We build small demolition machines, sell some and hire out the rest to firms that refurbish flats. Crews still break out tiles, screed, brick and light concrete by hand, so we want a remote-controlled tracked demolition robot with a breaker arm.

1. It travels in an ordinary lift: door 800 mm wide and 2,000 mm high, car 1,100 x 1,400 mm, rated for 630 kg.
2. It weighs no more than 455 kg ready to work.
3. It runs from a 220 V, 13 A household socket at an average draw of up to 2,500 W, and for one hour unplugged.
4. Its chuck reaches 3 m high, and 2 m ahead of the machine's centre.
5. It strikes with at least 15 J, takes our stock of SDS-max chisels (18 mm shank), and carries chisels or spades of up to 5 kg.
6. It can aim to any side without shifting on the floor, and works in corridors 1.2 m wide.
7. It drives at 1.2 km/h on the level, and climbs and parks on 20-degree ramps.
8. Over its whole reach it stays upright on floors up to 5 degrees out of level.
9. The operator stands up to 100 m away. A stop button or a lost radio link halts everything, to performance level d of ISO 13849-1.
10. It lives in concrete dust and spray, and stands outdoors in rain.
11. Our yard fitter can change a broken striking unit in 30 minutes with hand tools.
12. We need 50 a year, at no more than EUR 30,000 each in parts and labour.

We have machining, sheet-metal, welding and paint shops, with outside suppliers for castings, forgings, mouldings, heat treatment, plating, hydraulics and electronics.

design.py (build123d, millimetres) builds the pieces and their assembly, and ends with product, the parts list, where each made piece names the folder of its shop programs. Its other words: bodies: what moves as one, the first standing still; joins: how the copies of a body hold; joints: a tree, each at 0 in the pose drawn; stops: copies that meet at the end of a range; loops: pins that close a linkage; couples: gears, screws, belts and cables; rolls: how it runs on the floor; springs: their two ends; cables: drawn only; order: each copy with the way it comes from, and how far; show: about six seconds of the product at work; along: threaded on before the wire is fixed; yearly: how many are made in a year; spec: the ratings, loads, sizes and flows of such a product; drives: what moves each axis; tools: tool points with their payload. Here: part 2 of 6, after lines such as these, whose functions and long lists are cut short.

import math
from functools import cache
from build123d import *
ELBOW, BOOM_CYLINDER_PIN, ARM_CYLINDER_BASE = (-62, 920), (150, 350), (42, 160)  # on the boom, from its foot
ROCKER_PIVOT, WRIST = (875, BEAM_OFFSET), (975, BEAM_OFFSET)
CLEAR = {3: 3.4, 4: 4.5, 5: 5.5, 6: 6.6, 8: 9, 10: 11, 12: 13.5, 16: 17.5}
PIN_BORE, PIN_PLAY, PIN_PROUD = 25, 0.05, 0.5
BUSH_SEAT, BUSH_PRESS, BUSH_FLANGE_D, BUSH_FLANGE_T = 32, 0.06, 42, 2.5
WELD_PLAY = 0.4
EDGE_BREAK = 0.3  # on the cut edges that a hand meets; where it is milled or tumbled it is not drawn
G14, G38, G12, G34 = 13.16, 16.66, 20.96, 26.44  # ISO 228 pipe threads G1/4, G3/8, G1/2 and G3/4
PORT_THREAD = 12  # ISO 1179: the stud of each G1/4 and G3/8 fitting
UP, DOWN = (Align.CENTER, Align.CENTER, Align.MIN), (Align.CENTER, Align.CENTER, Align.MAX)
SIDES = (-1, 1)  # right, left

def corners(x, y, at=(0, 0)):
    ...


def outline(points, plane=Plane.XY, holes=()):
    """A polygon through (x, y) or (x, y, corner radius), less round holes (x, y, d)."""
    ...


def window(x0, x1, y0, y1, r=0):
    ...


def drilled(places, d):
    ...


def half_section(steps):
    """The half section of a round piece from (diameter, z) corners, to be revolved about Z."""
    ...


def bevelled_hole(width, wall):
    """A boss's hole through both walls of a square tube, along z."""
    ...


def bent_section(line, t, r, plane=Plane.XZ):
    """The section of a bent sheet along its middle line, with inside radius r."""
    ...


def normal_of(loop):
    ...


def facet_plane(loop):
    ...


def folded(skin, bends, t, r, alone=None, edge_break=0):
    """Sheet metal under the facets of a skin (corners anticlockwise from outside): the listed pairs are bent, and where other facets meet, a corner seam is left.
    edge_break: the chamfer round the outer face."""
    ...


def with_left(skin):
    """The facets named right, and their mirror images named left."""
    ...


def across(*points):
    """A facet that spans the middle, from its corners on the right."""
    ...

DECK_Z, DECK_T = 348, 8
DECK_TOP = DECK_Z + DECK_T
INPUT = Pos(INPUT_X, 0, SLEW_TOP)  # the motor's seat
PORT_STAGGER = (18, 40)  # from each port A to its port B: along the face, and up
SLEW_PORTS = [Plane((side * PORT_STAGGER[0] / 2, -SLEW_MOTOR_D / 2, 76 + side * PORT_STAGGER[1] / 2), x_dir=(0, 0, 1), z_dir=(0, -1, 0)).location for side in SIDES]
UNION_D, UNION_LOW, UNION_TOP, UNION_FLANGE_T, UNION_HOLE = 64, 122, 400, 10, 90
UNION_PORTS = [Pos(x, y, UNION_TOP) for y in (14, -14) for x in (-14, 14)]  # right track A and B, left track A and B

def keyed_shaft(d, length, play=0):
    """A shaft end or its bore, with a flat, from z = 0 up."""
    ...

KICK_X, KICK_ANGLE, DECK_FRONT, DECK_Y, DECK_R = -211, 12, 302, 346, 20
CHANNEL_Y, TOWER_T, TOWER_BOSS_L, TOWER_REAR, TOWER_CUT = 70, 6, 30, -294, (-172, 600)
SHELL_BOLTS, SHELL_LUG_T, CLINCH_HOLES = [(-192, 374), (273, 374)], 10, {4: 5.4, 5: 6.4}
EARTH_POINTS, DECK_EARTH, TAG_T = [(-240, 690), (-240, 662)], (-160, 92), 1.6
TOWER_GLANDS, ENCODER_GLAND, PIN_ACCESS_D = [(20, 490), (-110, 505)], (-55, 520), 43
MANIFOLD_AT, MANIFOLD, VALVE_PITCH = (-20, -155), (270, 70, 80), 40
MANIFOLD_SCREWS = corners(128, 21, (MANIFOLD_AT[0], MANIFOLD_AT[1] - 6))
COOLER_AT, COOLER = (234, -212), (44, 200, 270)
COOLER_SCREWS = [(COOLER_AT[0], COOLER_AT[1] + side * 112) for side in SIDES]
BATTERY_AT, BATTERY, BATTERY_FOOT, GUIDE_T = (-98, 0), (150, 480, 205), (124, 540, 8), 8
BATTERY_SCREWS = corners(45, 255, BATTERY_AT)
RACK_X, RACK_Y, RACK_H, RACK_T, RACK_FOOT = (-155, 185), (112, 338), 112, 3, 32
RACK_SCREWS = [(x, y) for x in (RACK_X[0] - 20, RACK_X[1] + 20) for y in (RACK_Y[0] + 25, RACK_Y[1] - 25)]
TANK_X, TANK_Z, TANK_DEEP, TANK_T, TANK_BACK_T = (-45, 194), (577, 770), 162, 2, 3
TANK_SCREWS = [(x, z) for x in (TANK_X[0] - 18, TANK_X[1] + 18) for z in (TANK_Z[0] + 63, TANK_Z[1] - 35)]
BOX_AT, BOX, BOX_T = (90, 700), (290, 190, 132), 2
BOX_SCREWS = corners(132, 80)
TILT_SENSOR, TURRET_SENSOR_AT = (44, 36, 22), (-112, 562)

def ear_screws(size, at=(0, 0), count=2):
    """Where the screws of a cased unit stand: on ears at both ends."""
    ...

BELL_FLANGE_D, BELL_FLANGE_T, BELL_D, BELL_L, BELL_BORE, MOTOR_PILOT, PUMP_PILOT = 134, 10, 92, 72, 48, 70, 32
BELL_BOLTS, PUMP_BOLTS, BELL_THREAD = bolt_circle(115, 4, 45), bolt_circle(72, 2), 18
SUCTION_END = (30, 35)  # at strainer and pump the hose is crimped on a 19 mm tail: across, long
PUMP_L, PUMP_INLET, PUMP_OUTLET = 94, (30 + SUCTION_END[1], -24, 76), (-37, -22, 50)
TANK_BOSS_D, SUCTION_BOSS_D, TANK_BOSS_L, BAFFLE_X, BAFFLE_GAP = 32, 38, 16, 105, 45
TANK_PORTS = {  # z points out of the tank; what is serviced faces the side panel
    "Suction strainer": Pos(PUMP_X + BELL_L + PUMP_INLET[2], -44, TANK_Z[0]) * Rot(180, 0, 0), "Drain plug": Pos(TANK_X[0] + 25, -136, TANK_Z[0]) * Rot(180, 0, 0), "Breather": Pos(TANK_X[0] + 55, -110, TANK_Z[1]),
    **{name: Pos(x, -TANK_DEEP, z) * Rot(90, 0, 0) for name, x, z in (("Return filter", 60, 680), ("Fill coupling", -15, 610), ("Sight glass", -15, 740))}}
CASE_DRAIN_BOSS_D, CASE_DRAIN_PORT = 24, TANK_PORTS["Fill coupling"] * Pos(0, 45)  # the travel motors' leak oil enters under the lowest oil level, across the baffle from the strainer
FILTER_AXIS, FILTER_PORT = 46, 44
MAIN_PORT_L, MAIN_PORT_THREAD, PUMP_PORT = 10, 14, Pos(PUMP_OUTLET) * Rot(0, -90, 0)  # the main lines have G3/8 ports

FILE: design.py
def make_pump_motor_shaft():
    with BuildPart() as shaft:
        with Locations((0, 0, 8)):
            Cylinder(10, 154.9, align=DOWN)
            add(keyed_shaft(16, 22))
    return shaft.part


def make_coupling():
    with BuildPart() as coupling:
        with Locations((0, 0, 8)):
            Cylinder(20, 52, align=UP)
            add(keyed_shaft(16, 23, 0.03), mode=Mode.SUBTRACT)
        with Locations((0, 0, 38)):
            add(keyed_shaft(12, 22, 0.03), mode=Mode.SUBTRACT)
    return coupling.part


def with_ports(unit, faces):
    with BuildPart() as ported:
        add(unit)
        with Locations(*faces):
            Cylinder(13, MAIN_PORT_L + 4, align=DOWN)
            Cylinder(G38 / 2, MAIN_PORT_THREAD, align=DOWN, mode=Mode.SUBTRACT)
    return ported.part


def make_gear_pump():
    """Its mounting face is z = 0."""
    with BuildPart() as pump:
        extrude(outline(window(-46, 46, -26, 26, 18), holes=drilled(PUMP_BOLTS, CLEAR[8])), amount=10)
        extrude(outline(window(-27, 27, -46, 32, 20)), amount=PUMP_L)
        Cylinder(PUMP_PILOT / 2 - 0.03, 6, align=DOWN)
        with Locations(Pos(PUMP_INLET) * Rot(0, 90, 0)):
            Cylinder(SUCTION_END[0] / 2, PUMP_INLET[0] - 20, align=DOWN)
        with Locations((0, 0, -6)):
            Cylinder(7.1, 70, align=UP, mode=Mode.SUBTRACT)
    return with_ports(pump.part, [PUMP_PORT])


def make_pump_shaft():
    with BuildPart() as shaft:
        with Locations((0, 0, 60 - BELL_L)):
            Cylinder(7, BELL_L + 3.9, align=UP)
        with Locations((0, 0, 39 - BELL_L)):
            add(keyed_shaft(12, 21))
    return shaft.part


VALVES = sorted(MANIFOLD_AT[0] + side * (30 + VALVE_PITCH * k) for side in SIDES for k in range(3))  # slew, right track, left track, arm, tool, boom
VALVE_PORTS = [Plane((x - MANIFOLD_AT[0] + side * PORT_STAGGER[0] / 2, MANIFOLD[1] / 2, (MANIFOLD[2] + side * PORT_STAGGER[1]) / 2), x_dir=(0, 0, 1), z_dir=(0, 1, 0)).location for x in VALVES for side in SIDES]
GAUGE_PORTS = [Pos(x - MANIFOLD_AT[0] - VALVE_PITCH / 2, side * 24, MANIFOLD[2]) for x in VALVES[3:] for side in SIDES]  # one for each side of each cylinder, beyond its load-holding valve
TRANSMITTER = (19, 54)
# Slew motor and union stand too near the manifold for hoses, and are joined to it by bent steel pipe in 24 degree compression fittings (ISO 8434-1, 8L)
PIPE_D, PIPE_WALL, PIPE_R, PIPE_LEG, PIPE_STOP, PIPE_NUT, ELBOW_OUT = 8, 1, 16, 28, 14, 27, 20  # the stop and the nut's end lie so far from a fitting's port, or from an elbow's knee
PIPE_LEVELS = (460, 474)  # the travel pipes A and B cross the channel at these heights
HOSE_END_ANGLE, HOSE_END_L = 45, 48  # the cylinders' hoses leave the manifold upward, through the front window
MAIN_PORTS = [Pos(MANIFOLD[0] / 2 + MAIN_PORT_L, y, z) * Rot(0, 90, 0) for y, z in ((-14, 58), (0, 22))]  # from the pump, to the tank
COOLER_PORTS = [Pos(-COOLER[0] / 2 - MAIN_PORT_L, -78, COOLER[2] - 20) * Rot(0, -90, 0), Pos(0, 80, COOLER[2] + MAIN_PORT_L)]  # in, out


def make_valve_manifold():
    with BuildPart() as body:
        Box(*MANIFOLD, align=UP)
    with BuildPart() as block:
        add(with_ports(body.part, MAIN_PORTS))
        with Locations(*[(x - MANIFOLD_AT[0], y - MANIFOLD_AT[1], MANIFOLD[2]) for x, y in MANIFOLD_SCREWS]):
            CounterBoreHole(CLEAR[6] / 2, 5.5, MANIFOLD[2] - 22)
        for x in VALVES:
            with Locations(*[(x - MANIFOLD_AT[0], 0, MANIFOLD[2] + z) for z in (0, 44)]):
                Cylinder(8, 48, align=UP)
                Cylinder(17.5, 41, align=UP)
            with Locations((x - MANIFOLD_AT[0], -22, MANIFOLD[2] + 26)):
                Box(18, 16, 34, align=UP)
        with Locations(*VALVE_PORTS, *GAUGE_PORTS):
            Hole(G14 / 2, PORT_THREAD + 1)
        with Locations((0, 0, MANIFOLD[2])):
            Cylinder(10, 50, align=UP)
    return block.part


def port_stud():
    """The G1/4 stud and the hexagon of a fitting; the port's face is z = 0."""
    with BuildPart() as stud:
        Cylinder(G14 / 2, PORT_THREAD, align=DOWN)
        with BuildSketch():
            RegularPolygon(19 / 2, 6, major_radius=False)
        extrude(amount=8)
    return stud.part


def make_pressure_transmitter():
    with BuildPart() as unit:
        add(port_stud())
        revolve(half_section([(0, 0), (TRANSMITTER[0] - 1, 0), (TRANSMITTER[0] - 1, TRANSMITTER[1] - 18), (15, TRANSMITTER[1] - 16), (15, TRANSMITTER[1]), (0, TRANSMITTER[1])]), Axis.Z)
    return unit.part


def pipe_fitting(out, branch):
    """Its nut stands along the branch's z, which starts so far out of the port."""
    with BuildPart() as fitting:
        add(port_stud())
        Cylinder(7, out + 7, align=UP)
        with Locations(branch):
            Cylinder(7, PIPE_STOP, align=UP)
        with BuildSketch(Plane(branch).offset(PIPE_STOP - 1)):
            RegularPolygon(17 / 2, 6, major_radius=False)
        extrude(amount=PIPE_NUT - PIPE_STOP + 1)
        with Locations(branch * Pos(0, 0, PIPE_NUT)):
            CounterBoreHole(PIPE_D / 2 - PIPE_WALL, PIPE_D / 2, PIPE_NUT - PIPE_STOP, PIPE_NUT)
        with Locations((0, 0, -PORT_THREAD)):
            Cylinder(PIPE_D / 2 - PIPE_WALL - 0.5, PORT_THREAD + out + 1, align=UP, mode=Mode.SUBTRACT)
    return fitting.part


ELBOW_BRANCH = Pos(0, 0, ELBOW_OUT) * Rot(0, 90, 0)
HOSE_END_BRANCH = Pos(0, 0, ELBOW_OUT) * Rot(0, HOSE_END_ANGLE, 0)


def make_pipe_coupling():
    return pipe_fitting(0, Location())


def make_pipe_elbow():
    return pipe_fitting(ELBOW_OUT, ELBOW_BRANCH)


def make_hose_end():
    with BuildPart() as end:
        add(port_stud())
        Cylinder(5.5, ELBOW_OUT + 3, align=UP)
        with Locations(HOSE_END_BRANCH):
            Cylinder(5, HOSE_END_L, align=UP)
        with Locations(HOSE_END_BRANCH * Pos(0, 0, HOSE_END_L)):
            Cylinder(CRIMP_D / 2, CRIMP_L, align=DOWN)
    return end.part


PIPE_STARTS = [(Pos(*MANIFOLD_AT, DECK_TOP) * port * ELBOW_BRANCH * Pos(0, 0, PIPE_STOP)).position for port in VALVE_PORTS[:6]]


def pipe_corners(k):
    """Of the pipe on the manifold's k-th port, from its own start: up, through the rear window, and down into its fitting."""
    seat = INPUT * SLEW_PORTS[k] * ELBOW_BRANCH if k < 2 else UNION_PORTS[k - 2]
    x, y, z = (seat * Pos(0, 0, PIPE_STOP)).position - PIPE_STARTS[k]
    top = z + PIPE_LEG + PIPE_R if k < 2 else PIPE_LEVELS[k % 2] - PIPE_STARTS[k].Z
    return [(0, 0, 0), (0, 0, top), *[(0, y, top)] * (k >= 2), (x, y, top), (x, y, z)]


def oil_pipe(k):
    with BuildPart() as pipe:
        with BuildLine():
            FilletPolyline(*pipe_corners(k), radius=PIPE_R)
        with BuildSketch():
            Circle(PIPE_D / 2)
            Circle(PIPE_D / 2 - PIPE_WALL, mode=Mode.SUBTRACT)
        sweep()
    return pipe.part


PIPES = {"Slew pipe": 0, "Right pipe A": 2, "Right pipe B": 3, "Left pipe A": 4, "Left pipe B": 5}  # the manifold's port; the two slew pipes are alike


def make_slew_pipe():
    return oil_pipe(PIPES["Slew pipe"])


def make_right_pipe_a():
    return oil_pipe(PIPES["Right pipe A"])


def make_right_pipe_b():
    return oil_pipe(PIPES["Right pipe B"])


def make_left_pipe_a():
    return oil_pipe(PIPES["Left pipe A"])


def make_left_pipe_b():
    return oil_pipe(PIPES["Left pipe B"])


def make_oil_cooler():
    with BuildPart() as cooler:
        Box(*COOLER, align=UP)
        with Locations((0, 0, COOLER[2] / 2 + 20)):
            with GridLocations(1, 12, 1, 14):
                Box(COOLER[0], 6, 170, mode=Mode.SUBTRACT)
        extrude(outline(window(-20, 20, -124, 124, 5), holes=[(x - COOLER_AT[0], y - COOLER_AT[1], CLEAR[8]) for x, y in COOLER_SCREWS]), amount=8)
    return with_ports(cooler.part, COOLER_PORTS)


def make_tank_shell():
    low, high, out = TANK_Z[0] + TANK_T / 2, TANK_Z[1] - TANK_T / 2, TANK_DEEP - TANK_T / 2
    with BuildPart() as shell:
        extrude(bent_section([(0, low), (-out, low), (-out, high), (0, high)], TANK_T, 2, Plane.YZ.offset(TANK_X[0])), amount=TANK_X[1] - TANK_X[0], dir=(1, 0, 0))
        for name, port in TANK_PORTS.items():
            with Locations(port):
                Hole(15 if name == "Suction strainer" else 12, TANK_T)
        with Locations(CASE_DRAIN_PORT):
            Hole(8, TANK_T)
    return shell.part


def make_tank_end():
    low, high, out = TANK_Z[0] + TANK_T + 0.1, TANK_Z[1] - TANK_T - 0.1, TANK_DEEP - TANK_T - 0.1
    with BuildPart() as end:
        extrude(outline([(0, low), (0, high), (-out, high, 2), (-out, low, 2)], Plane.YZ), amount=TANK_T / 2, both=True)
    return end.part


def make_tank_baffle():
    """Return oil goes round it, and sheds its air before it reaches the strainer."""
    low, high, out = TANK_Z[0] + TANK_T + 0.1, TANK_Z[1] - 18, TANK_DEEP - TANK_T - 0.1
    with BuildPart() as baffle:
        extrude(outline([(-BAFFLE_GAP, low), (-BAFFLE_GAP, high, 10), (-out, high), (-out, low + 10), (10 - out, low)], Plane.YZ), amount=TANK_T / 2, both=True)
    return baffle.part


def make_tank_back():
    with BuildPart() as back:
        extrude(outline(window(TANK_X[0] - 30, TANK_X[1] + 30, TANK_Z[0] - 6, TANK_Z[1] + 4, 6), Plane.XZ, drilled(TANK_SCREWS, CLEAR[6])), amount=TANK_BACK_T / 2, both=True)
    return back.part


def make_tank_boss():
    return threaded_boss(TANK_BOSS_D, G12, TANK_BOSS_L)


def make_suction_boss():
    return threaded_boss(SUCTION_BOSS_D, G34, TANK_BOSS_L)


def make_case_drain_boss():
    return threaded_boss(CASE_DRAIN_BOSS_D, G14, TANK_BOSS_L)


def tank_fitting(d, height, inner, thread=G12):
    """Screws into a boss; inner is what hangs in the oil."""
    with BuildPart() as fitting:
        Cylinder(thread / 2, 12, align=DOWN)
        Cylinder(round(thread - 4) / 2, inner, align=DOWN)
        with BuildSketch():
            RegularPolygon(round(thread + 6) / 2, 6, major_radius=False)
        extrude(amount=8)
        with Locations((0, 0, 8)):
            Cylinder(d / 2, height - 8, align=UP)
        chamfer(fitting.edges().sort_by(Axis.Z)[-1], 2)
    return fitting.part


def make_return_filter():
    """Its head stands on a swivel, and the can hangs toward -y."""
    with BuildPart() as unit:
        add(tank_fitting(24, 20, 16))
        with Locations(Pos(0, 0, FILTER_AXIS) * Rot(90, 0, 0)):
            Cylinder(34, 44)
            with Locations((0, 0, 22)):
                Cylinder(38, 100, align=UP)
        with Locations(Pos(0, 0, FILTER_AXIS) * Rot(0, 90, 0)):
            Cylinder(11, FILTER_PORT, align=UP)
    return unit.part


# ---------------------------------------------------------------- electrics
RACK_Z = DECK_TOP + RACK_H
RACK_UNITS = {"charger": ((-20, 275), (220, 110, 70), 4), "drive": ((-50, 168), (160, 90, 55), 2), "converter": ((112, 160), (90, 70, 35), 2), "contactor": ((142, 275), (40, 60, 70), 2)}
CONTROL = Plane((BOX_AT[0], CHANNEL_Y, BOX_AT[1]), x_dir=(-1, 0, 0), z_dir=(0, 1, 0)).location  # y up
BOARD, BOARD_AT, STANDOFF_L, STANDOFF_D = (150, 120, 1.6), (52, 10), 8, 4.2
BOARD_HOLES = corners(70, 55)
RAIL_AT, RAIL_L, RAIL_SCREWS = (-82, 15), 108, [(-46, 0), (46, 0)]
RAIL_UNITS = {"breaker": (-24, 35), "safety": (5.5, 22.5), "relay": (26, 17.5)}  # along the rail, wide
SAFETY_RELAY = (100, 120)  # the 22.5 mm housing: high, and deep from the rail's back
RECEIVER_AT, RECEIVER = (-74, -64), (70, 40, 24)
BOX_GLANDS, HARNESS_AT = [(-112 + 32 * k, 45) for k in range(8)], (-35, 45)
RIM, RIM_T, GASKET_W, GASKET_T, GASKET_SQUEEZE, LID_SKIRT, LID_POST_D = (340, 214), 3, 10, 3, 1, 12, 7.1
RIM_Z, LID_Z = BOX[2] - RIM_T, BOX[2] + GASKET_T - GASKET_SQUEEZE
BOARD_PLUGS = {**{f"valve {k + 1}": (-54 + 19 * k, -49) for k in range(6)}, "relay": (57, -49), "fans": (-52, 49), "lamps": (-33, 49), "beacon": (-17, 49), "cameras": (0, 49), "router": (16, 49), "arm bus": (32, 49), "turret bus": (52, 49),
               "supply": (-64, 18), "safety": (-63, -8), **{name: (65, -18 + 12 * k) for k, name in enumerate(("pressure", "right sensor", "left sensor", "receiver", "drive"))}}
LID_SCREWS = corners(RIM[0] / 2 - 10, 50, (0, -22))  # all four lie behind the side panel


def cased_unit(size, count=2, fins=True):
    """A power or radio unit in a finned case, with ears 3 thick."""
    with BuildPart() as unit:
        Box(*size, align=UP)
        fillet(unit.edges().filter_by(Axis.X).group_by(Axis.Z)[-1], 3)
        if fins:
            with Locations((0, 0, size[2])):
                with GridLocations(1, 12, 1, int(size[1] / 12) - 1):
                    Box(size[0] - 20, 6, 8, align=DOWN, mode=Mode.SUBTRACT)
        extrude(outline(window(-size[0] / 2 - 15, size[0] / 2 + 15, -size[1] / 2 + 6, size[1] / 2 - 6, 3), holes=drilled(ear_screws(size, count=count), CLEAR[5])), amount=3)
    return unit.part


def make_battery():
    x, y, t = BATTERY_FOOT
    rear = -BATTERY[0] / 2
    with BuildPart() as battery:
        Box(*BATTERY, align=UP)
        fillet(battery.edges().filter_by(Axis.Z), 6)
        extrude(outline(window(-x / 2, x / 2, -y / 2, y / 2, 6), holes=[(u - BATTERY_AT[0], v, CLEAR[8]) for u, v in BATTERY_SCREWS]), amount=t)
        with Locations(*[(u, 200, BATTERY[2]) for u in (-30, 30)]):
            Cylinder(11, 14, align=UP)
        for side in SIDES:  # handles
            grip = [(rear, side * 75), (rear - 37, side * 75), (rear - 37, side * 195), (rear, side * 195)]
            extrude(bent_section(grip, 8, 10, Plane.XY.offset(155)), amount=9, both=True)
    return battery.part


def make_electrics_rack():
    (x0, x1), low, high = RACK_X, DECK_TOP + RACK_T / 2, RACK_Z - RACK_T / 2
    with BuildPart() as rack:
        extrude(bent_section([(x0 - RACK_FOOT, low), (x0, low), (x0, high), (x1, high), (x1, low), (x1 + RACK_FOOT, low)], RACK_T, 3, Plane.XZ.offset(-RACK_Y[0])), amount=RACK_Y[1] - RACK_Y[0], dir=(0, 1, 0))
        with Locations(*[(x, y, low) for x, y in RACK_SCREWS]):
            Hole(CLEAR[5] / 2)
        with Locations(*[(x, y, RACK_Z) for at, size, count in RACK_UNITS.values() for x, y in ear_screws(size, at, count)]):
            Hole(CLINCH_HOLES[5] / 2, RACK_T + 1)
        extrude(outline(window(RACK_Y[0] + 35, RACK_Y[1] - 35, DECK_TOP + 24, RACK_Z - 24, 12), Plane.YZ), amount=x1 - x0, both=True, mode=Mode.SUBTRACT)
    return rack.part


def box_skin():
    x, y = BOX[0] / 2, BOX[1] / 2
    return with_left({
        "floor": [(-x, -y, 0), (-x, y, 0), (x, y, 0), (x, -y, 0)],
        "right wall": [(-x, -y, 0), (x, -y, 0), (x, -y, RIM_Z), (-x, -y, RIM_Z)],
        **{f"end {s}": [(s * x, -s * y, 0), (s * x, s * y, 0), (s * x, s * y, RIM_Z), (s * x, -s * y, RIM_Z)] for s in SIDES}})


HARNESS = Pos(BOX[0] / 2, *HARNESS_AT) * Rot(0, 90, 0)  # on the box's rear end


def make_control_box():
    """Its four corner seams are welded shut."""
    bends = [("floor", wall) for wall in ("right wall", "left wall", "end -1", "end 1")]
    holes = ((CLEAR[5], BOX_SCREWS), (STANDOFF_D, corners(*BOARD_HOLES[-1], BOARD_AT)), (4, [(RAIL_AT[0] + x, RAIL_AT[1]) for x, _ in RAIL_SCREWS] + ear_screws(RECEIVER, RECEIVER_AT)))
    with BuildPart() as box:
        add(folded(box_skin(), bends, BOX_T, 2))
        for d, places in holes:
            with Locations(*places):
                Hole(d / 2)
        with Locations(*[Pos(x, -BOX[1] / 2, z) * Rot(90, 0, 0) for x, z in BOX_GLANDS]):
            Hole(20.5 / 2, BOX_T + 1)
        with Locations(HARNESS):
            Hole(40.5 / 2, BOX_T + 1)
    return box.part


def box_frame(x, y, t, holes=()):
    """A flat frame round the box's mouth."""
    with BuildPart() as frame:
        extrude(outline(window(-x / 2, x / 2, -y / 2, y / 2, 6), holes=holes), amount=t)
        extrude(outline(window(BOX_T - BOX[0] / 2, BOX[0] / 2 - BOX_T, BOX_T - BOX[1] / 2, BOX[1] / 2 - BOX_T, 2)), amount=t, mode=Mode.SUBTRACT)
    return frame.part


def make_box_rim():
    return box_frame(*RIM, RIM_T, drilled(LID_SCREWS, LID_POST_D))


def make_box_gasket():
    return box_frame(*[side + 2 * (GASKET_W - BOX_T) for side in BOX[:2]], GASKET_T)


def make_box_lid():
    """It seats on four posts, which set the gasket's squeeze; its skirts stiffen it and shed water."""
    y = RIM[1] / 2 + 3 + BOX_T / 2
    with BuildPart() as lid:
        extrude(bent_section([(-y, -LID_SKIRT), (-y, BOX_T / 2), (y, BOX_T / 2), (y, -LID_SKIRT)], BOX_T, 2, Plane.YZ), amount=RIM[0] / 2, both=True)
        with Locations(*LID_SCREWS):
            Hole(CLEAR[4] / 2)
    return lid.part


def plug_shell(d, z0, z1):
    """The half of a round connector that is pushed on and locked by its ring."""
    with BuildPart() as plug:
        revolve(half_section([(0, z0), (d, z0), (d, z0 + 14), (d - 6, z0 + 16), (d - 6, z1 - 3), (d - 10, z1), (0, z1)]), Axis.Z)
    return plug.part


def make_valve_board():
    with BuildPart() as board:
        extrude(outline(window(-BOARD[0] / 2, BOARD[0] / 2, -BOARD[1] / 2, BOARD[1] / 2), holes=drilled(BOARD_HOLES, 3.2)), amount=BOARD[2])
    return board.part


def make_din_rail():
    with BuildPart() as rail:  # EN 60715 top hat 35 x 7.5
        extrude(bent_section([(-17.5, 7), (-13, 7), (-13, 0.5), (13, 0.5), (13, 7), (17.5, 7)], 1, 0.5, Plane.YZ), amount=RAIL_L / 2, both=True)
        with Locations(*RAIL_SCREWS):
            Hole(CLEAR[4] / 2)
    return rail.part


def rail_unit(width, half=((42, 3), (42, 50), (22, 50), (22, 70))):
    """half: its section above the rail's middle; that of an installation unit (DIN 43880) unless another is given."""
    half = [(17.5, 7.5), (17.5, 6.5), (17, 6.5), (17, 3), *half]
    with BuildPart() as unit:
        extrude(outline(half + [(-y, z) for y, z in half[::-1]], Plane.YZ), amount=width / 2, both=True)
    return unit.part


def make_safety_relay():
    y, z = SAFETY_RELAY[0] / 2, SAFETY_RELAY[1]
    return rail_unit(RAIL_UNITS["safety"][1], ((y, 3), (y, z - 20), (y - 15, z - 20), (y - 15, z)))


def panel_unit(thread, head, behind, bore=0):
    """A fitting with a threaded neck, for a nut behind the panel: head is its (diameter, z) outline from the panel's face."""
    with BuildPart() as unit:
        revolve(half_section([(bore, -behind), (thread, -behind), (thread, 0), *head, (bore, head[-1][1])]), Axis.Z)
    return unit.part


def make_deck_socket():
    with BuildPart() as socket:
        add(panel_unit(40, [(76, 0), (74, 22), (68, 22), (68, 26), (72, 26), (70, 42), (62, 45)], 35))
        with PolarLocations(0, 2, 45, 180):
            Box(80, 10, 47, align=UP)
    return socket.part


def make_earth_tag():
    with BuildPart() as tag:
        extrude(outline(window(-22, 7, -7, 7, 5), holes=[(0, 0, 6.4)]), amount=TAG_T)
    return tag.part


def grommet(d, t):
    """For a hole d in a sheet t thick, whose face is z = 0."""
    bore, rim = d - 4, d + 8
    return sleeve((bore, -t - 2.5), (rim, -t - 2.5), (rim, -t), (d, -t), (d, 0), (rim, 0), (rim, 2.5), (bore, 2.5))


def edge_trim(opening, t, lip):
    width, height, corner = opening
    with BuildPart() as trim:
        for grown, half, mode in ((lip, t / 2 + 1.5, Mode.ADD), (-2, t, Mode.SUBTRACT)):
            with BuildSketch():
                RectangleRounded(width + 2 * grown, height + 2 * grown, corner + grown)
            extrude(amount=half, both=True, mode=mode)
        with BuildSketch():
            Rectangle(2 * width, 2 * height)
            RectangleRounded(*opening, mode=Mode.SUBTRACT)
        extrude(amount=t / 2, both=True, mode=Mode.SUBTRACT)
    return trim.part


def make_tower_plug():
    d, rim, end = PIN_ACCESS_D, PIN_ACCESS_D + 6, -TOWER_T - 1.5
    return sleeve((0, -0.5), (d - 4, -0.5), (d - 4, end), (d - 1, end), (d + 1, -TOWER_T), (d, -TOWER_T), (d, 0), (rim, 0), (rim, 2.5), (0, 2.5))


def make_union_seal():
    """A split grommet, whose membrane lets the spindle float."""
    d, rim, wall = UNION_HOLE, UNION_HOLE + 8, UNION_HOLE - 4
    return sleeve((UNION_D, 1.3), (wall, 1.3), (wall, -DECK_T - 2.5), (rim, -DECK_T - 2.5), (rim, -DECK_T), (d, -DECK_T), (d, 0), (rim, 0), (rim, 2.5), (UNION_D, 2.5))


def make_rod_antenna():
    with BuildPart() as antenna:
        add(panel_unit(16, [(24, 0), (24, 22)], 14))
        with Locations(Pos(0, 0, 14) * Rot(-90, 0, 0)):
            Cone(6, 4, 55, align=UP)
    return antenna.part


# ---------------------------------------------------------------- standard parts
HEADS = {3: (5.5, 2.5), 4: (7, 3), 5: (8.5, 4), 6: (10, 5), 8: (13, 6), 10: (16, 8), 12: (18, 10)}  # ISO 4762: head, key
BUTTONS = {4: (7.6, 2.2, 2.5), 5: (9.5, 2.75, 3), 10: (17.5, 5.5, 6)}  # ISO 7380: head, height, key
TOOTHED = {4: (4.3, 8, 0.5), 5: (5.3, 10, 0.6), 6: (6.4, 11, 0.7), 10: (10.5, 18, 0.9)}  # DIN 6797 A: bore, outside, thickness


@cache
def screw(d, length, button=False):
    head, height, key = BUTTONS[d] if button else (HEADS[d][0], d, HEADS[d][1])
    with BuildPart() as bolt:
        revolve(half_section([(0, -length), (d, -length), (d, 0), (head, 0), (head, height * (0.25 if button else 0.9)), (head * (0.5 if button else 0.9), height), (0, height)]), Axis.Z)
        with BuildSketch(Plane.XY.offset(height)):
            RegularPolygon(key / 2, 6, major_radius=False)
        extrude(amount=-height / 2, mode=Mode.SUBTRACT)
    return bolt.part


def make_grease_screw():
    with BuildPart() as bolt:
        add(screw(8, 20))
        Hole(1.5)
    return bolt.part


@cache
def nut(d, flats, height):
    with BuildPart() as body:
        with BuildSketch():
            RegularPolygon(flats / 2, 6, major_radius=False)
            Circle(d / 2, mode=Mode.SUBTRACT)
        extrude(amount=height)
    return body.part


def toothed_washer(d):
    bore, outside, t = TOOTHED[d]
    with BuildPart() as washer:
        Cylinder(outside / 2, t, align=UP)
        Hole(bore / 2)
        with PolarLocations(outside / 2, 8):
            Box(d / 3, d / 4, t, align=UP, mode=Mode.SUBTRACT)
    return washer.part


def clinch_nut(d, body):
    return sleeve((d, -0.9), (CLINCH_HOLES[d], -0.9), (CLINCH_HOLES[d], 0), (body, 0), (body, 2), (d, 2))


def sleeve(*steps):
    with BuildPart() as ring:
        revolve(half_section(steps), Axis.Z)
    return ring.part


def tube(inside, outside, z0, z1):
    return sleeve((inside, z0), (outside, z0), (outside, z1), (inside, z1))


# ---------------------------------------------------------------- body shell
SHELL_T, SHELL_R = 2, 2
BODY_Y, BODY_FRONT, BODY_REAR, BODY_REAR_LOW = 350, 313, -398, 388
EAVE_Z, BROW_Z, LEDGE_Z, KINK_Z, HOOD_Z, ROOF_Z = 795, 775, 820, 832, 850, 878
HOOD_Y, HOOD_FOOT_Y, KINK_Y = 258, 295, 328
STEP_X, CREASE_X, CHANNEL_END = -100, -150, -288
PANEL = [(-374, 403, 4), (-212, 364), (-207, 388, 4), (-182, 388, 4), (-178, 362), (256, 362), (260, 388, 4), (280, 388), (280, 764, 4), (-374, 764, 4)]
DOORWAY = [(-354, 426, 15), (-190, 412, 40), (260, 412, 15), (260, 756, 4), (-40, 756, 4), (-40, 738, 4), (-354, 738, 15)]
PANEL_SCREWS = [(-179, 752), (-365, 583), (-365, 421), (-165, 398), (50, 398), (271, 400), (271, 575)]
GRILLE_AT, GRILLE_W, GRILLE_T, GRILLE_SLATS, FAN_BORE, FAN_W, FAN_T = (207, 520), 224, 18, 18, 146, 160, 50
FAN_SCREWS = corners(69, 69)
LAMP_AT, LAMP_SCREWS, CABLE_HOLE = (262, 662), [(-35, 0), (35, 0)], 12
CAMERA_X, CAMERA_SCREWS = -252, [(-11, 0), (11, 0)]
ROOF_FITTINGS = {"socket": (-303, -150, 40), "key": (-316, -78, 16), "reset": (-316, -48, 16), "stop": (-320, -12, 22)}  # x, y, thread
REAR_FITTINGS = {"inlet": (-230, 700, 40), "stop": (-120, 740, 22), "camera": (0, 740, 22), "beacon": (120, 740, 22), "sensor right": (-322, 500, 22), "sensor left": (322, 500, 22),
                 "radio": (230, 740, 16), "router": (290, 740, 16)}  # y, z, thread
HATCH_Y, HATCH_TOP, HATCH_LAP = 276, 626, 24  # the battery slides out here
HATCH_SCREWS = [(side * (HATCH_Y + HATCH_LAP / 2), z) for side in SIDES for z in (412, 525, HATCH_TOP + HATCH_LAP / 2)] + [(0, HATCH_TOP + HATCH_LAP / 2)]
SIDE_SLOT_Z, COVER_SLOT = (739, 757), (150, 20, 8)
COVER_SLOT_AT = (CAMERA_X - 5, (KINK_Y + BODY_Y) / 2, (KINK_Z + EAVE_Z) / 2 - 1)
SKIRT_LEAN = math.degrees(math.atan2(BODY_Y - KINK_Y, KINK_Z - EAVE_Z))

# Behind each slot a gutter with closed ends catches rain and spray, and its floor leads them out again; air passes over its back
GUTTER_T, GUTTER_FALL, SIDE_GUTTER_X = 1.5, 8, (-16, 258)
SIDE_GUTTER, COVER_GUTTER = (SIDE_GUTTER_X[1] - SIDE_GUTTER_X[0], 30, 18), (COVER_SLOT[0] + 10, 48, 28)  # long, deep, high


def chamfer_y(z):
    return BODY_Y - (z - EAVE_Z) * math.tan(math.radians(46))


def brow_x(z):
    return BODY_FRONT - (z - BROW_Z) * math.tan(math.radians(51))


def step_x(z):
    return STEP_X + (ROOF_Z - z) * math.tan(math.radians(54))


def tail_x(z):
    return BODY_REAR + (z - EAVE_Z) * math.tan(math.radians(35))


def shell_skin():
    roof_y, ledge_y = -chamfer_y(ROOF_Z), -chamfer_y(LEDGE_Z)
    low_rear, low_kick, low_front = (BODY_REAR, -BODY_Y, BODY_REAR_LOW), (KICK_X, -BODY_Y, DECK_Z), (BODY_FRONT, -BODY_Y, DECK_Z)
    brow_out, brow_in, low_in = (BODY_FRONT, -BODY_Y, BROW_Z), (BODY_FRONT, -CHANNEL_Y, BROW_Z), (BODY_FRONT, -CHANNEL_Y, DECK_Z)
    eave_front, eave_mid, eave_rear = ((x, -BODY_Y, EAVE_Z) for x in (brow_x(EAVE_Z), CREASE_X + 5, BODY_REAR))
    ledge_front, ledge_rear = ((x, ledge_y, LEDGE_Z) for x in (brow_x(LEDGE_Z), step_x(LEDGE_Z)))
    foot_front, foot_rear = ((x, -HOOD_FOOT_Y, LEDGE_Z) for x in (brow_x(LEDGE_Z), step_x(LEDGE_Z)))
    hood_front, hood_rear = ((x, -HOOD_Y, HOOD_Z) for x in (brow_x(HOOD_Z), step_x(HOOD_Z)))
    inner_front, inner_rear = ((x, -CHANNEL_Y, HOOD_Z) for x in (brow_x(HOOD_Z), step_x(HOOD_Z)))
    roof_rear, roof_mid, roof_front = ((x, roof_y, ROOF_Z) for x in (tail_x(ROOF_Z), CREASE_X, STEP_X))
    kink_rear, kink_front = (tail_x(KINK_Z), -KINK_Y, KINK_Z), (CREASE_X - 22, -KINK_Y, KINK_Z)
    roof_in = (STEP_X, -CHANNEL_Y, ROOF_Z)
    return with_left({
        "right side": [low_rear, low_kick, low_front, brow_out, eave_front, eave_mid, eave_rear],
        "right chamfer": [eave_mid, eave_front, ledge_front, ledge_rear, roof_front, roof_mid],
        "right ledge": [ledge_rear, ledge_front, foot_front, foot_rear],
        "right hood side": [foot_rear, foot_front, hood_front, hood_rear],
        "right hood top": [hood_rear, hood_front, inner_front, inner_rear],
        "right brow": [brow_out, brow_in, inner_front, hood_front, foot_front, ledge_front, eave_front],
        "right front": [low_front, low_in, brow_in, brow_out],
        "right step": [roof_in, roof_front, ledge_rear, foot_rear, hood_rear, inner_rear],
        "right slope": [kink_rear, kink_front, roof_mid, roof_rear],
        "right skirt": [eave_rear, eave_mid, kink_front, kink_rear],
        "right gusset": [eave_mid, roof_mid, kink_front],
        "roof": across(roof_rear, roof_mid, roof_front, roof_in, (CHANNEL_END, -CHANNEL_Y, ROOF_Z)),
        "tail": across(eave_rear, kink_rear, roof_rear),
        "rear": across(low_rear, eave_rear),
    })


SHELL = shell_skin()


def camera_seat(side):
    """On the rear cover's slope: x along the body, z out of the sheet, y up the slope."""
    loop = SHELL["right slope" if side < 0 else "left slope"]
    return Plane((CAMERA_X, side * (KINK_Y + chamfer_y(ROOF_Z)) / 2, (KINK_Z + ROOF_Z) / 2), x_dir=(-side, 0, 0), z_dir=normal_of(loop))


def cover_slot(side):
    """In the rear cover's skirt: x along the body, z out of the sheet, y up the skirt."""
    x, y, z = COVER_SLOT_AT
    return Plane((x, side * y, z), x_dir=(-side, 0, 0), z_dir=normal_of(SHELL["right skirt" if side < 0 else "left skirt"]))


def front_seat(side, at):
    return Plane((BODY_FRONT, side * at[0], at[1]), x_dir=(0, 1, 0), z_dir=(1, 0, 0))


def make_side_frame_right(edge_break=EDGE_BREAK):
    with BuildPart() as frame:
        add(folded(SHELL, [("right side", "right chamfer"), ("right chamfer", "right ledge")], SHELL_T, SHELL_R, edge_break=edge_break))
        extrude(outline(DOORWAY, Plane.XZ.offset(BODY_Y)), amount=SHELL_T, both=True, mode=Mode.SUBTRACT)
        with BuildSketch(Plane.XZ.offset(BODY_Y)):
            with Locations(*PANEL_SCREWS):
                Circle(CLINCH_HOLES[5] / 2)
            with Locations(*SHELL_BOLTS):
                Circle(CLEAR[10] / 2)
        extrude(amount=SHELL_T, both=True, mode=Mode.SUBTRACT)
        with Locations((step_x(LEDGE_Z), 0.4 - chamfer_y(LEDGE_Z), LEDGE_Z - SHELL_T / 2), (CREASE_X + 5, SHELL_T / 2 - BODY_Y, EAVE_Z - 0.4)):
            Cylinder(5, 4, rotation=(0, 90, 0), mode=Mode.SUBTRACT)  # bend reliefs
    return frame.part


def make_side_frame_left(edge_break=EDGE_BREAK):
    return mirror(make_side_frame_right(edge_break), Plane.XZ)


def make_side_panel():
    low, high = SIDE_SLOT_Z
    with BuildPart() as panel:
        extrude(outline(PANEL, Plane.XZ, drilled(PANEL_SCREWS, 6)), amount=SHELL_T / 2, both=True)
        extrude(outline([(-10, high, 2), (8, low, 4), (274, low, 3), (274, high, 3)], Plane.XZ), amount=SHELL_T, both=True, mode=Mode.SUBTRACT)
    return panel.part


def make_hood_right(edge_break=EDGE_BREAK):
    with BuildPart() as hood:
        add(folded(SHELL, [("right front", "right brow"), ("right brow", "right hood top"), ("right hood top", "right hood side")], SHELL_T, SHELL_R, edge_break=edge_break))
        with Locations(front_seat(-1, GRILLE_AT)):
            Hole(FAN_BORE / 2, SHELL_T)
            with Locations(*FAN_SCREWS):
                Hole(CLEAR[4] / 2, SHELL_T)
        with Locations(front_seat(-1, LAMP_AT)):
            Hole(CABLE_HOLE / 2, SHELL_T)
            with Locations(*LAMP_SCREWS):
                Hole(CLEAR[4] / 2, SHELL_T)
    return hood.part


def make_hood_left(edge_break=EDGE_BREAK):
    return mirror(make_hood_right(edge_break), Plane.XZ)


def make_rear_cover(edge_break=EDGE_BREAK):
    bends = [("roof", "tail")] + [pair for s in ("right", "left") for pair in (("roof", f"{s} step"), ("roof", f"{s} slope"), (f"{s} slope", f"{s} skirt"))]
    with BuildPart() as cover:
        add(folded(SHELL, bends, SHELL_T, SHELL_R, edge_break=edge_break))
        for x, y, d in ROOF_FITTINGS.values():
            with Locations((x, y, ROOF_Z)):
                Hole((d + 0.5) / 2, SHELL_T)
        for side in SIDES:
            with Locations(camera_seat(side)):
                with Locations(*CAMERA_SCREWS):
                    Hole(CLINCH_HOLES[4] / 2, SHELL_T + 1)
            with BuildSketch(cover_slot(side)):
                RectangleRounded(*COVER_SLOT)
            extrude(amount=2 * SHELL_T, both=True, mode=Mode.SUBTRACT)
    return cover.part


def gutter(size, lean):
    """Folded up from its floor, whose lip lies at the origin against a wall that leans in by so many degrees; y points away from the wall."""
    x, deep, high = size[0] / 2, *size[1:]
    fall, slope = math.radians(GUTTER_FALL), math.tan(math.radians(lean))
    back = GUTTER_T * (math.sin(fall) + math.cos(fall) * slope)
    side = lambda x: [(x, back, 0), (x, deep, (deep - back) * math.tan(fall)), (x, deep, high), (x, high * slope, high)]
    (a, b, c, _), (d, e, f, _) = side(x), side(-x)
    return folded({"floor": [a, d, e, b], "back": [b, e, f, c], "front end": side(x), "rear end": side(-x)[::-1]}, [("floor", wall) for wall in ("back", "front end", "rear end")], GUTTER_T, GUTTER_T)


def make_side_gutter():
    with BuildPart() as tray:
        add(gutter(SIDE_GUTTER, 0))
    return tray.part


def make_cover_gutter():
    with BuildPart() as tray:
        add(gutter(COVER_GUTTER, SKIRT_LEAN))
    return tray.part


def cover_gutter_lip(side):
    """On the skirt's inner face, at the slot's lower edge."""
    slot = cover_slot(side)
    under = ((Vector(SHELL["right skirt" if side < 0 else "left skirt"][0]) - slot.origin).dot(slot.z_dir) - SHELL_T)
    return slot.from_local_coords((0, -COVER_SLOT[1] / 2 - GUTTER_T / math.cos(math.radians(SKIRT_LEAN)), under))


def make_cover_gusset():
    with BuildPart() as gusset:
        add(facet_plane(SHELL["right gusset"]).to_local_coords(folded(SHELL, [], SHELL_T, SHELL_R, "right gusset")))
    return gusset.part


def gusset_places():
    right = facet_plane(SHELL["right gusset"])
    flip = lambda v: Vector(v.X, -v.Y, v.Z)
    return [right.location, Plane(flip(right.origin - right.z_dir * SHELL_T), x_dir=flip(right.x_dir), z_dir=-flip(right.z_dir)).location]


def make_rear_panel():
    with BuildPart() as panel:
        add(folded(SHELL, [], SHELL_T, SHELL_R, "rear"))
        with BuildSketch(Plane.YZ.offset(BODY_REAR)):
            for y, z, d in REAR_FITTINGS.values():
                with Locations((y, z)):
                    Circle((d + 0.5) / 2)
            with Locations(*HATCH_SCREWS):
                Circle(CLINCH_HOLES[5] / 2)
            add(outline(window(-HATCH_Y, HATCH_Y, DECK_Z, HATCH_TOP, 6)))
        extrude(amount=SHELL_T, both=True, mode=Mode.SUBTRACT)
    return panel.part


def make_battery_hatch():
    with BuildPart() as hatch:
        extrude(outline(window(-HATCH_Y - HATCH_LAP, HATCH_Y + HATCH_LAP, BODY_REAR_LOW, HATCH_TOP + HATCH_LAP, 6), holes=drilled(HATCH_SCREWS, 6)), amount=SHELL_T)
        with BuildSketch():
            with Locations((0, HATCH_TOP - 55)):
                with GridLocations(110, 14, 4, 6):
                    SlotOverall(95, 7)
        extrude(amount=SHELL_T, mode=Mode.SUBTRACT)
    return hatch.part


def make_grille():
    pitch = (GRILLE_W - 8) / GRILLE_SLATS
    with BuildPart() as grille:
        extrude(outline(window(-GRILLE_W / 2, GRILLE_W / 2, -GRILLE_W / 2, GRILLE_W / 2, 5)), amount=GRILLE_T - 8)
        Hole(FAN_BORE / 2)
        with Locations(*FAN_SCREWS):
            Hole(4 / 2)
        with BuildSketch(Plane.YZ):
            with Locations((0, GRILLE_T - 8)):
                with GridLocations(pitch, 1, GRILLE_SLATS, 1):
                    Polygon((-5, 8), (-5, 5), (0.4, -0.5), (4.4, -0.5), (-2, 8), align=None)
        extrude(amount=GRILLE_W / 2 - 1, both=True)
    return grille.part


def make_fan():
    """Its outer flange is z = 0."""
    with BuildPart() as fan:
        extrude(outline(window(-FAN_W / 2, FAN_W / 2, -FAN_W / 2, FAN_W / 2, 8), holes=drilled(FAN_SCREWS, CLEAR[4])), amount=4)
        Cylinder(FAN_BORE / 2 + 3, FAN_T, align=UP)
        Hole(FAN_BORE / 2)
        Cylinder(28, FAN_T - 2, align=UP)
        with Locations((0, 0, FAN_T - 6)):
            with PolarLocations(0, 2, 45, 180):
                Box(FAN_BORE + 2, 6, 4, align=UP)
        with PolarLocations(0, 7):
            with Locations(Pos(48, 0, 22) * Rot(35, 0, 0)):
                Box(46, 36, 2)
    return fan.part


def make_work_lamp():
    with BuildPart() as lamp:
        extrude(outline([(-58, -24), (58, -24), (58, 10), (42, 26), (-42, 26), (-58, 10)]), amount=8)
        extrude(outline([(-58, -20), (-55, -20), (-55, 9), (-41, 23), (41, 23), (55, 9), (55, -20), (58, -20), (58, 10), (42, 26), (-42, 26), (-58, 10)]), amount=26)
        extrude(outline([(-21, 8), (12, 26), (-21, 27)], Plane.YZ), amount=60, both=True, mode=Mode.SUBTRACT)
        with Locations(*LAMP_SCREWS):
            Cylinder(4 / 2, 7.5, align=UP, mode=Mode.SUBTRACT)
    return lamp.part


def make_lamp_lens():
    with BuildPart() as lens:
        extrude(outline(window(-42, 42, -20, 2, 10), Plane.XY.offset(8)), amount=10)
        fillet(lens.edges().group_by(Axis.Z)[-1], 6)
    return lens.part


CAMERA_W, CAMERA_PIVOT, CAMERA_TILTS = 46, (16, 54), (17, 98)  # the pivot lies up the bracket's y and z


def make_camera_bracket():
    x = (CAMERA_W + SHELL_T) / 2
    y, z = CAMERA_PIVOT
    with BuildPart() as bracket:
        extrude(bent_section([(-x, z + 14), (-x, SHELL_T / 2), (x, SHELL_T / 2), (x, z + 14)], SHELL_T, SHELL_R), amount=40, both=True)
        extrude(outline([(-20, 0), (20, 0), (20, 14), (y + 15, z + 12, 8), (y - 13, z + 12, 8), (-20, 14)], Plane.YZ, [(y, z, CLEAR[4])]), amount=CAMERA_W, both=True, mode=Mode.INTERSECT)
        with Locations(*CAMERA_SCREWS):
            Hole(CLEAR[4] / 2)
    return bracket.part


def camera(whip_angle, whip_length):
    """It looks along +z and tilts about x; the antenna is hinged at its back."""
    with BuildPart() as unit:
        with Locations((0, 0, -16)):
            Box(CAMERA_W, CAMERA_W, 66, align=UP)
        fillet(unit.edges(), 4)
        with Locations((0, 0, 50)):
            CounterSinkHole(9, 15, 5, 120)
        with Locations(Rot(0, 90, 0), Rot(0, -90, 0)):
            with Locations((0, 0, CAMERA_W / 2)):
                Cylinder(4 / 2, 8, align=DOWN, mode=Mode.SUBTRACT)
        with Locations(Pos(0, CAMERA_W / 2 - 6, -4) * Rot(-whip_angle, 0, 0)):
            Cylinder(6.5, 70, align=UP)
            Cone(6, 3.5, whip_length, align=UP)
    return unit.part


def make_side_camera():
    return camera(88, 215)


def make_tool_camera():
    return camera(145, 150)


# ---------------------------------------------------------------- boom
CHEEK_T, BOOM_W, BOOM_WALL, BOOM_CORNER, BOOM_FROM, BOOM_TO = 8, 70, 5, 8, 300, 955
BOSS_D, BOSS_L, ELBOW_BOSS_L, BOSS_EDGE, RING_D, FORK_W = 50, 84, 74, 0.8, 46, 60
BRIDGE_T, BRIDGE_L = 4, 50
BRIDGES = [((128, 406), -27.5), ((84, 171), 55.5)]
EAR_X, EAR_Z = -167, (280, 428)
BOOM_WINDOW = (-57, -15, 160, 294)
BOOM_CAP_T, BOOM_CAP_W = 3, 64  # the leads that cross the elbow lie on it
GUIDE_AT, GUIDE_Z, GUIDE_BORE, GUIDE_PITCH, CLIP_W, CLIP_Z = (-9, -24), (465, 650, 800), 16, 16, 16, 476  # their sleeve, which widens from its second height on
# The two hoses are clamped to the boom and to the forearm, and between the clamps make a free loop in the elbow's fork, 310 long: R 50 when it is folded, R 85 when it is open
TWIN_CLAMP, TWIN_PITCH, TWIN_COVER, HOSE_D = (30, 36, 27), 20, 3, 12  # DIN 3015-3, group 1
BOOM_CLAMP_AT = (-17, 817)
BOOM_CLAMP = Plane((BOOM_W / 2, *BOOM_CLAMP_AT), x_dir=(0, 0, 1), z_dir=(1, 0, 0)).location
BOOM_CLIP = Pos(BOOM_W / 2, 0, CLIP_Z) * Rot(0, 90, 0)
BOOM_EARTHS = [Plane((-BOOM_W / 2, 1, z), x_dir=(0, 0, way), z_dir=(-1, 0, 0)).location for z, way in ((580, 1), (860, -1))]  # on its back
BOOM_FRONT = ELBOW[0] + BOOM_W / 2
BOOM_SENSOR_Z, FOOT_NIPPLE = 600, Rot(0, 0, 150) * Pos(BOSS_D / 2, 0, -10) * Rot(0, 90, 0)
BOOM_SENSOR = Plane((0, BOOM_W / 2, BOOM_SENSOR_Z), x_dir=(0, 0, 1), z_dir=(0, 1, 0)).location  # on the beam's left wall
BOOM_THREADS = {5: [BOOM_SENSOR * Pos(at) for at in ear_screws(TILT_SENSOR)], 6: [BOOM_CLIP, BOOM_CLAMP, *BOOM_EARTHS]}


def box_section(width, wall, corner, plane):
    with BuildSketch(plane) as section:
        RectangleRounded(width, width, corner)
        RectangleRounded(width - 2 * wall, width - 2 * wall, corner - wall, mode=Mode.SUBTRACT)
    return section.sketch


def make_boom_beam():
    with BuildPart() as beam:
        extrude(box_section(BOOM_W, BOOM_WALL, BOOM_CORNER, Plane.XY.offset(BOOM_FROM)), amount=BOOM_TO - BOOM_FROM)
        with Locations(Pos(0, 0, ELBOW[1]) * Rot(90, 0, 0)):
            add(bevelled_hole(BOOM_W, BOOM_WALL), mode=Mode.SUBTRACT)
        for d, seats in BOOM_THREADS.items():
            with Locations(*seats):
                Hole(d / 2, BOOM_WALL + 1)
    return beam.part


def make_boom_cap():
    with BuildPart() as cap:
        with BuildSketch():
            with Locations(((BOOM_W - BOOM_CAP_T) / 2, 0)):
                Rectangle(BOOM_CAP_T, BOOM_CAP_W)
        revolve(axis=Axis((0, 0, 0), (0, -1, 0)), revolution_arc=180)
    return cap.part


def hose_band(bore, wall, length, pitch=GUIDE_PITCH):
    """A band round two hoses that lie side by side along x."""
    with BuildPart() as band:
        with BuildSketch():
            SlotCenterToCenter(pitch, bore + 2 * wall)
            SlotCenterToCenter(pitch, bore, mode=Mode.SUBTRACT)
        extrude(amount=length / 2, both=True)
    return band.part


def make_hose_sleeve():
    low, middle, top = GUIDE_Z
    narrow = (GUIDE_PITCH + GUIDE_BORE, GUIDE_BORE)
    rows = [(low, 0, narrow), (middle, 0, narrow), (top, BOOM_CLAMP_AT[0] - GUIDE_AT[1], (narrow[0], TWIN_CLAMP[1]))]
    with BuildPart() as cover:
        for wall, mode in ((1, Mode.ADD), (0, Mode.SUBTRACT)):
            for z, y, (deep, wide) in rows:
                with BuildSketch(Plane.XY.offset(z)):
                    with Locations((0, y)):
                        RectangleRounded(deep + 2 * wall, wide + 2 * wall, GUIDE_BORE / 2 - 0.05 + wall)
            loft(ruled=True, mode=mode)
    return cover.part


def make_twin_clamp():
    """Both halves and the cover plate; the hoses lie along x."""
    long, wide, high = TWIN_CLAMP
    with BuildPart() as clamp:
        Box(long, wide, high + TWIN_COVER, align=UP)
        Hole(CLEAR[6] / 2)
        with Locations(*[Pos(0, side * TWIN_PITCH / 2, high / 2) * Rot(0, 90, 0) for side in SIDES]):
            Hole(HOSE_D / 2)
    return clamp.part


def make_hose_clip():
    back, screw_y = BOOM_FRONT - GUIDE_AT[0], -GUIDE_AT[1]
    with BuildPart() as clip:
        extrude(outline(window(back, back + 1, 0, screw_y + 8)), amount=CLIP_W / 2, both=True)
        with Locations(Pos(back, screw_y, 0) * Rot(0, 90, 0)):
            Hole(CLEAR[6] / 2)
        add(hose_band(GUIDE_BORE + 2, 1, CLIP_W))
    return clip.part


def make_boom_cheek():
    shape = [(-97, 493), (-17, 493), (223, 368, 50), (68, 128, 20), (-16, 66, 14), (44, 40, 30), (44, -42, 38), (-40, -42, 40), (-101, 50, 40), (-101, EAR_Z[0], 4),
             (EAR_X, EAR_Z[0], 3), (EAR_X, EAR_Z[1], 3), (-101, EAR_Z[1], 4), (-101, 485)]
    holes = [(0, 0, BOSS_D + WELD_PLAY), (-125, 410, 18)] + drilled((BOOM_CYLINDER_PIN, ARM_CYLINDER_BASE), PIN_BORE)
    with BuildPart() as cheek:
        extrude(outline(shape, Plane.XZ, holes), amount=CHEEK_T / 2, both=True)
        extrude(outline(window(*BOOM_WINDOW, 6), Plane.XZ), amount=CHEEK_T, both=True, mode=Mode.SUBTRACT)
    return cheek.part


def make_boom_bridge():
    with BuildPart() as bridge:
        Box(BRIDGE_L, BOOM_W, BRIDGE_T, align=(Align.MIN, Align.CENTER, Align.CENTER))
    return bridge.part


def make_ear_cover():
    with BuildPart() as cover:
        Box(BRIDGE_T, BOOM_W, EAR_Z[1] - EAR_Z[0] - 12, align=(Align.MIN, Align.CENTER, Align.CENTER))
    return cover.part


def boss(length, bore, edge=BOSS_EDGE):
    with BuildPart() as ring:
        Cylinder(BOSS_D / 2, length)
        Hole(bore / 2)
        chamfer(ring.edges().filter_by(GeomType.CIRCLE), edge)
    return ring.part


def make_pivot_boss():
    return boss(BOSS_L, BUSH_SEAT)


def with_nipple(ring, seat):
    """The pins inside the body are greased from the open channel, between their bushes."""
    with BuildPart() as greased_ring:
        add(ring)
        with Locations(seat):
            Hole(6 / 2, 12)
    return greased_ring.part


def make_foot_boss():
    return with_nipple(make_pivot_boss(), FOOT_NIPPLE)


def make_grease_nipple():
    with BuildPart() as nipple:  # DIN 71412 A
        revolve(half_section([(0, -5.5), (6, -5.5), (6, 3), (4.4, 3), (4.4, 5), (6.5, 6.5), (4, 9), (0, 9)]), Axis.Z)
        with BuildSketch():
            RegularPolygon(3.5, 6, major_radius=False)
        extrude(amount=3)
    return nipple.part


def make_elbow_boss():
    return boss(ELBOW_BOSS_L, BUSH_SEAT)


def make_tower_boss():
    return boss(TOWER_BOSS_L, PIN_BORE)


def pin_ring(t):
    with BuildPart() as ring:
        Cylinder(RING_D / 2, t, align=UP)
        Hole(PIN_BORE / 2)
    return ring.part


THIN_RING_T, THICK_RING_T = 5, 10


def make_thin_ring():
    return pin_ring(THIN_RING_T)


def make_thick_ring():
    return pin_ring(THICK_RING_T)


# ---------------------------------------------------------------- forearm
ARM_W, ARM_WALL, ARM_CORNER, ARM_FROM, ARM_TO = 80, 4, 6, 12, 1008
LUG_T, CLOSING_T = 10, 4
HOSE_HOLE_X, HOSE_EXIT_D, HOSE_SLOT = 62, 64, (40, 56, 14)
# Under the tube the elbow's hoses end on two bulkhead ends; from these a second pair runs back inside it, and out of the slot
ARM_CLAMP = Plane((180, -6, -ARM_W / 2), x_dir=(1, 0, 0), z_dir=(0, 0, -1)).location
ARM_PORTS = [Plane((x, y, -ARM_W / 2), x_dir=(-1, 0, 0), z_dir=(0, 0, -1)).location for x, y in ((325, -17), (361, 5))]
STEM_D, STEM_HOLE, STEM_OUT, STEM_HOSE, STEM_NUT = 20, 20.5, 12, ARM_WALL + 12, (27, 6)  # the bulkhead end: its stem, and how far its hose lies inside the tube's face
# A plate in the left half of the tube's mouth carries the gland that grips the hammer's cord, which runs on in a conduit
MOUTH_X, MOUTH_FROM, MOUTH_T, CONDUIT, CONDUIT_AT = ARM_FROM + 4, 4, 4, (10, 13, 560), (90, 24, 15)
MOUTH_GLAND, MOUTH_EARTH = (Plane((MOUTH_X, 20, z), x_dir=(0, 0, 1), z_dir=(-1, 0, 0)).location for z in (-12, 25))
CONDUIT_CLIP, CONDUIT_SCREW = (16, 21, 30), Plane((610, ARM_W / 2, 0), x_dir=(1, 0, 0), z_dir=(0, 1, 0)).location  # it is screwed to the left wall from outside
ARM_SENSOR, SENSOR_GLAND, CORD_GLAND = (Plane((x, ARM_W / 2, 0), x_dir=(1, 0, 0), z_dir=(0, 1, 0)).location for x in (690, 560, 790))  # on the beam's left wall
ARM_EARTH = CORD_GLAND * Pos(0, 25) * Rot(0, 0, 180)
ARM_THREADS = {5: [ARM_SENSOR * Pos(at) for at in ear_screws(TILT_SENSOR)], 6: [ARM_CLAMP, ARM_EARTH], 12: [SENSOR_GLAND], 20: [CORD_GLAND]}


def make_forearm_beam():
    with BuildPart() as beam:
        extrude(box_section(ARM_W, ARM_WALL, ARM_CORNER, Plane.YZ.offset(ARM_FROM)), amount=ARM_TO - ARM_FROM)
        with Locations(*[Pos(x, 0, 0) * Rot(90, 0, 0) for x, _ in (ROCKER_PIVOT, WRIST)]):
            add(bevelled_hole(ARM_W, ARM_WALL), mode=Mode.SUBTRACT)
        with Locations(*ARM_PORTS):
            Hole(STEM_HOLE / 2, ARM_WALL + 1)
        with Locations(CONDUIT_SCREW):
            Hole(CLEAR[5] / 2, ARM_WALL + 1)
        with Locations((HOSE_HOLE_X, 0)):
            Cylinder(HOSE_EXIT_D / 2, ARM_W, align=UP, mode=Mode.SUBTRACT)
        for d, seats in ARM_THREADS.items():
            with Locations(*seats):
                Hole(d / 2, ARM_WALL + 1)
    return beam.part


def make_mouth_plate():
    inside, corner = ARM_W / 2 - ARM_WALL - 0.1, ARM_CORNER - ARM_WALL
    holes = [(seat.position.Y, seat.position.Z, d) for seat, d in ((MOUTH_GLAND, 20), (MOUTH_EARTH, 6))]
    with BuildPart() as plate:
        extrude(outline([(MOUTH_FROM, -inside), (inside, -inside, corner), (inside, inside, corner), (MOUTH_FROM, inside)], Plane.YZ, holes), amount=MOUTH_T, dir=(1, 0, 0))
    return plate.part


def make_conduit_clip():
    """Its thread starts at the origin, on the tube's inner face, and runs toward -y; the conduit lies along x."""
    long, deep, high = CONDUIT_CLIP
    with BuildPart() as clip:
        extrude(outline(window(-deep, 0, -6, high - 6, 2), Plane.YZ, [(CONDUIT_AT[1] - ARM_W / 2 + ARM_WALL, CONDUIT_AT[2], CONDUIT[1])]), amount=long / 2, both=True)
        with Locations(Rot(-90, 0, 0)):
            Hole(5 / 2, 12)
    return clip.part


def make_bulkhead_end():
    """A crimped hose end with a stem for a banjo. The tube's outer face is z = 0, and the hose leaves along +x."""
    with BuildPart() as end:
        revolve(half_section([(G14, STEM_OUT), (STEM_D, STEM_OUT), (STEM_D, -ARM_WALL), (STEM_D + 6, -ARM_WALL), (STEM_D + 6, -ARM_WALL - 3), (STEM_D, -ARM_WALL - 3), (STEM_D, -STEM_HOSE - 8),
                              (0, -STEM_HOSE - 8), (0, STEM_OUT - PORT_THREAD - 2), (G14, STEM_OUT - PORT_THREAD - 2)]), Axis.Z)
        with Locations(Pos(BANJO_REACH, 0, -STEM_HOSE) * Rot(0, 90, 0)):
            Cylinder(5, BANJO_REACH, align=DOWN)
            Cylinder(CRIMP_D / 2, CRIMP_L, align=DOWN)
    return end.part
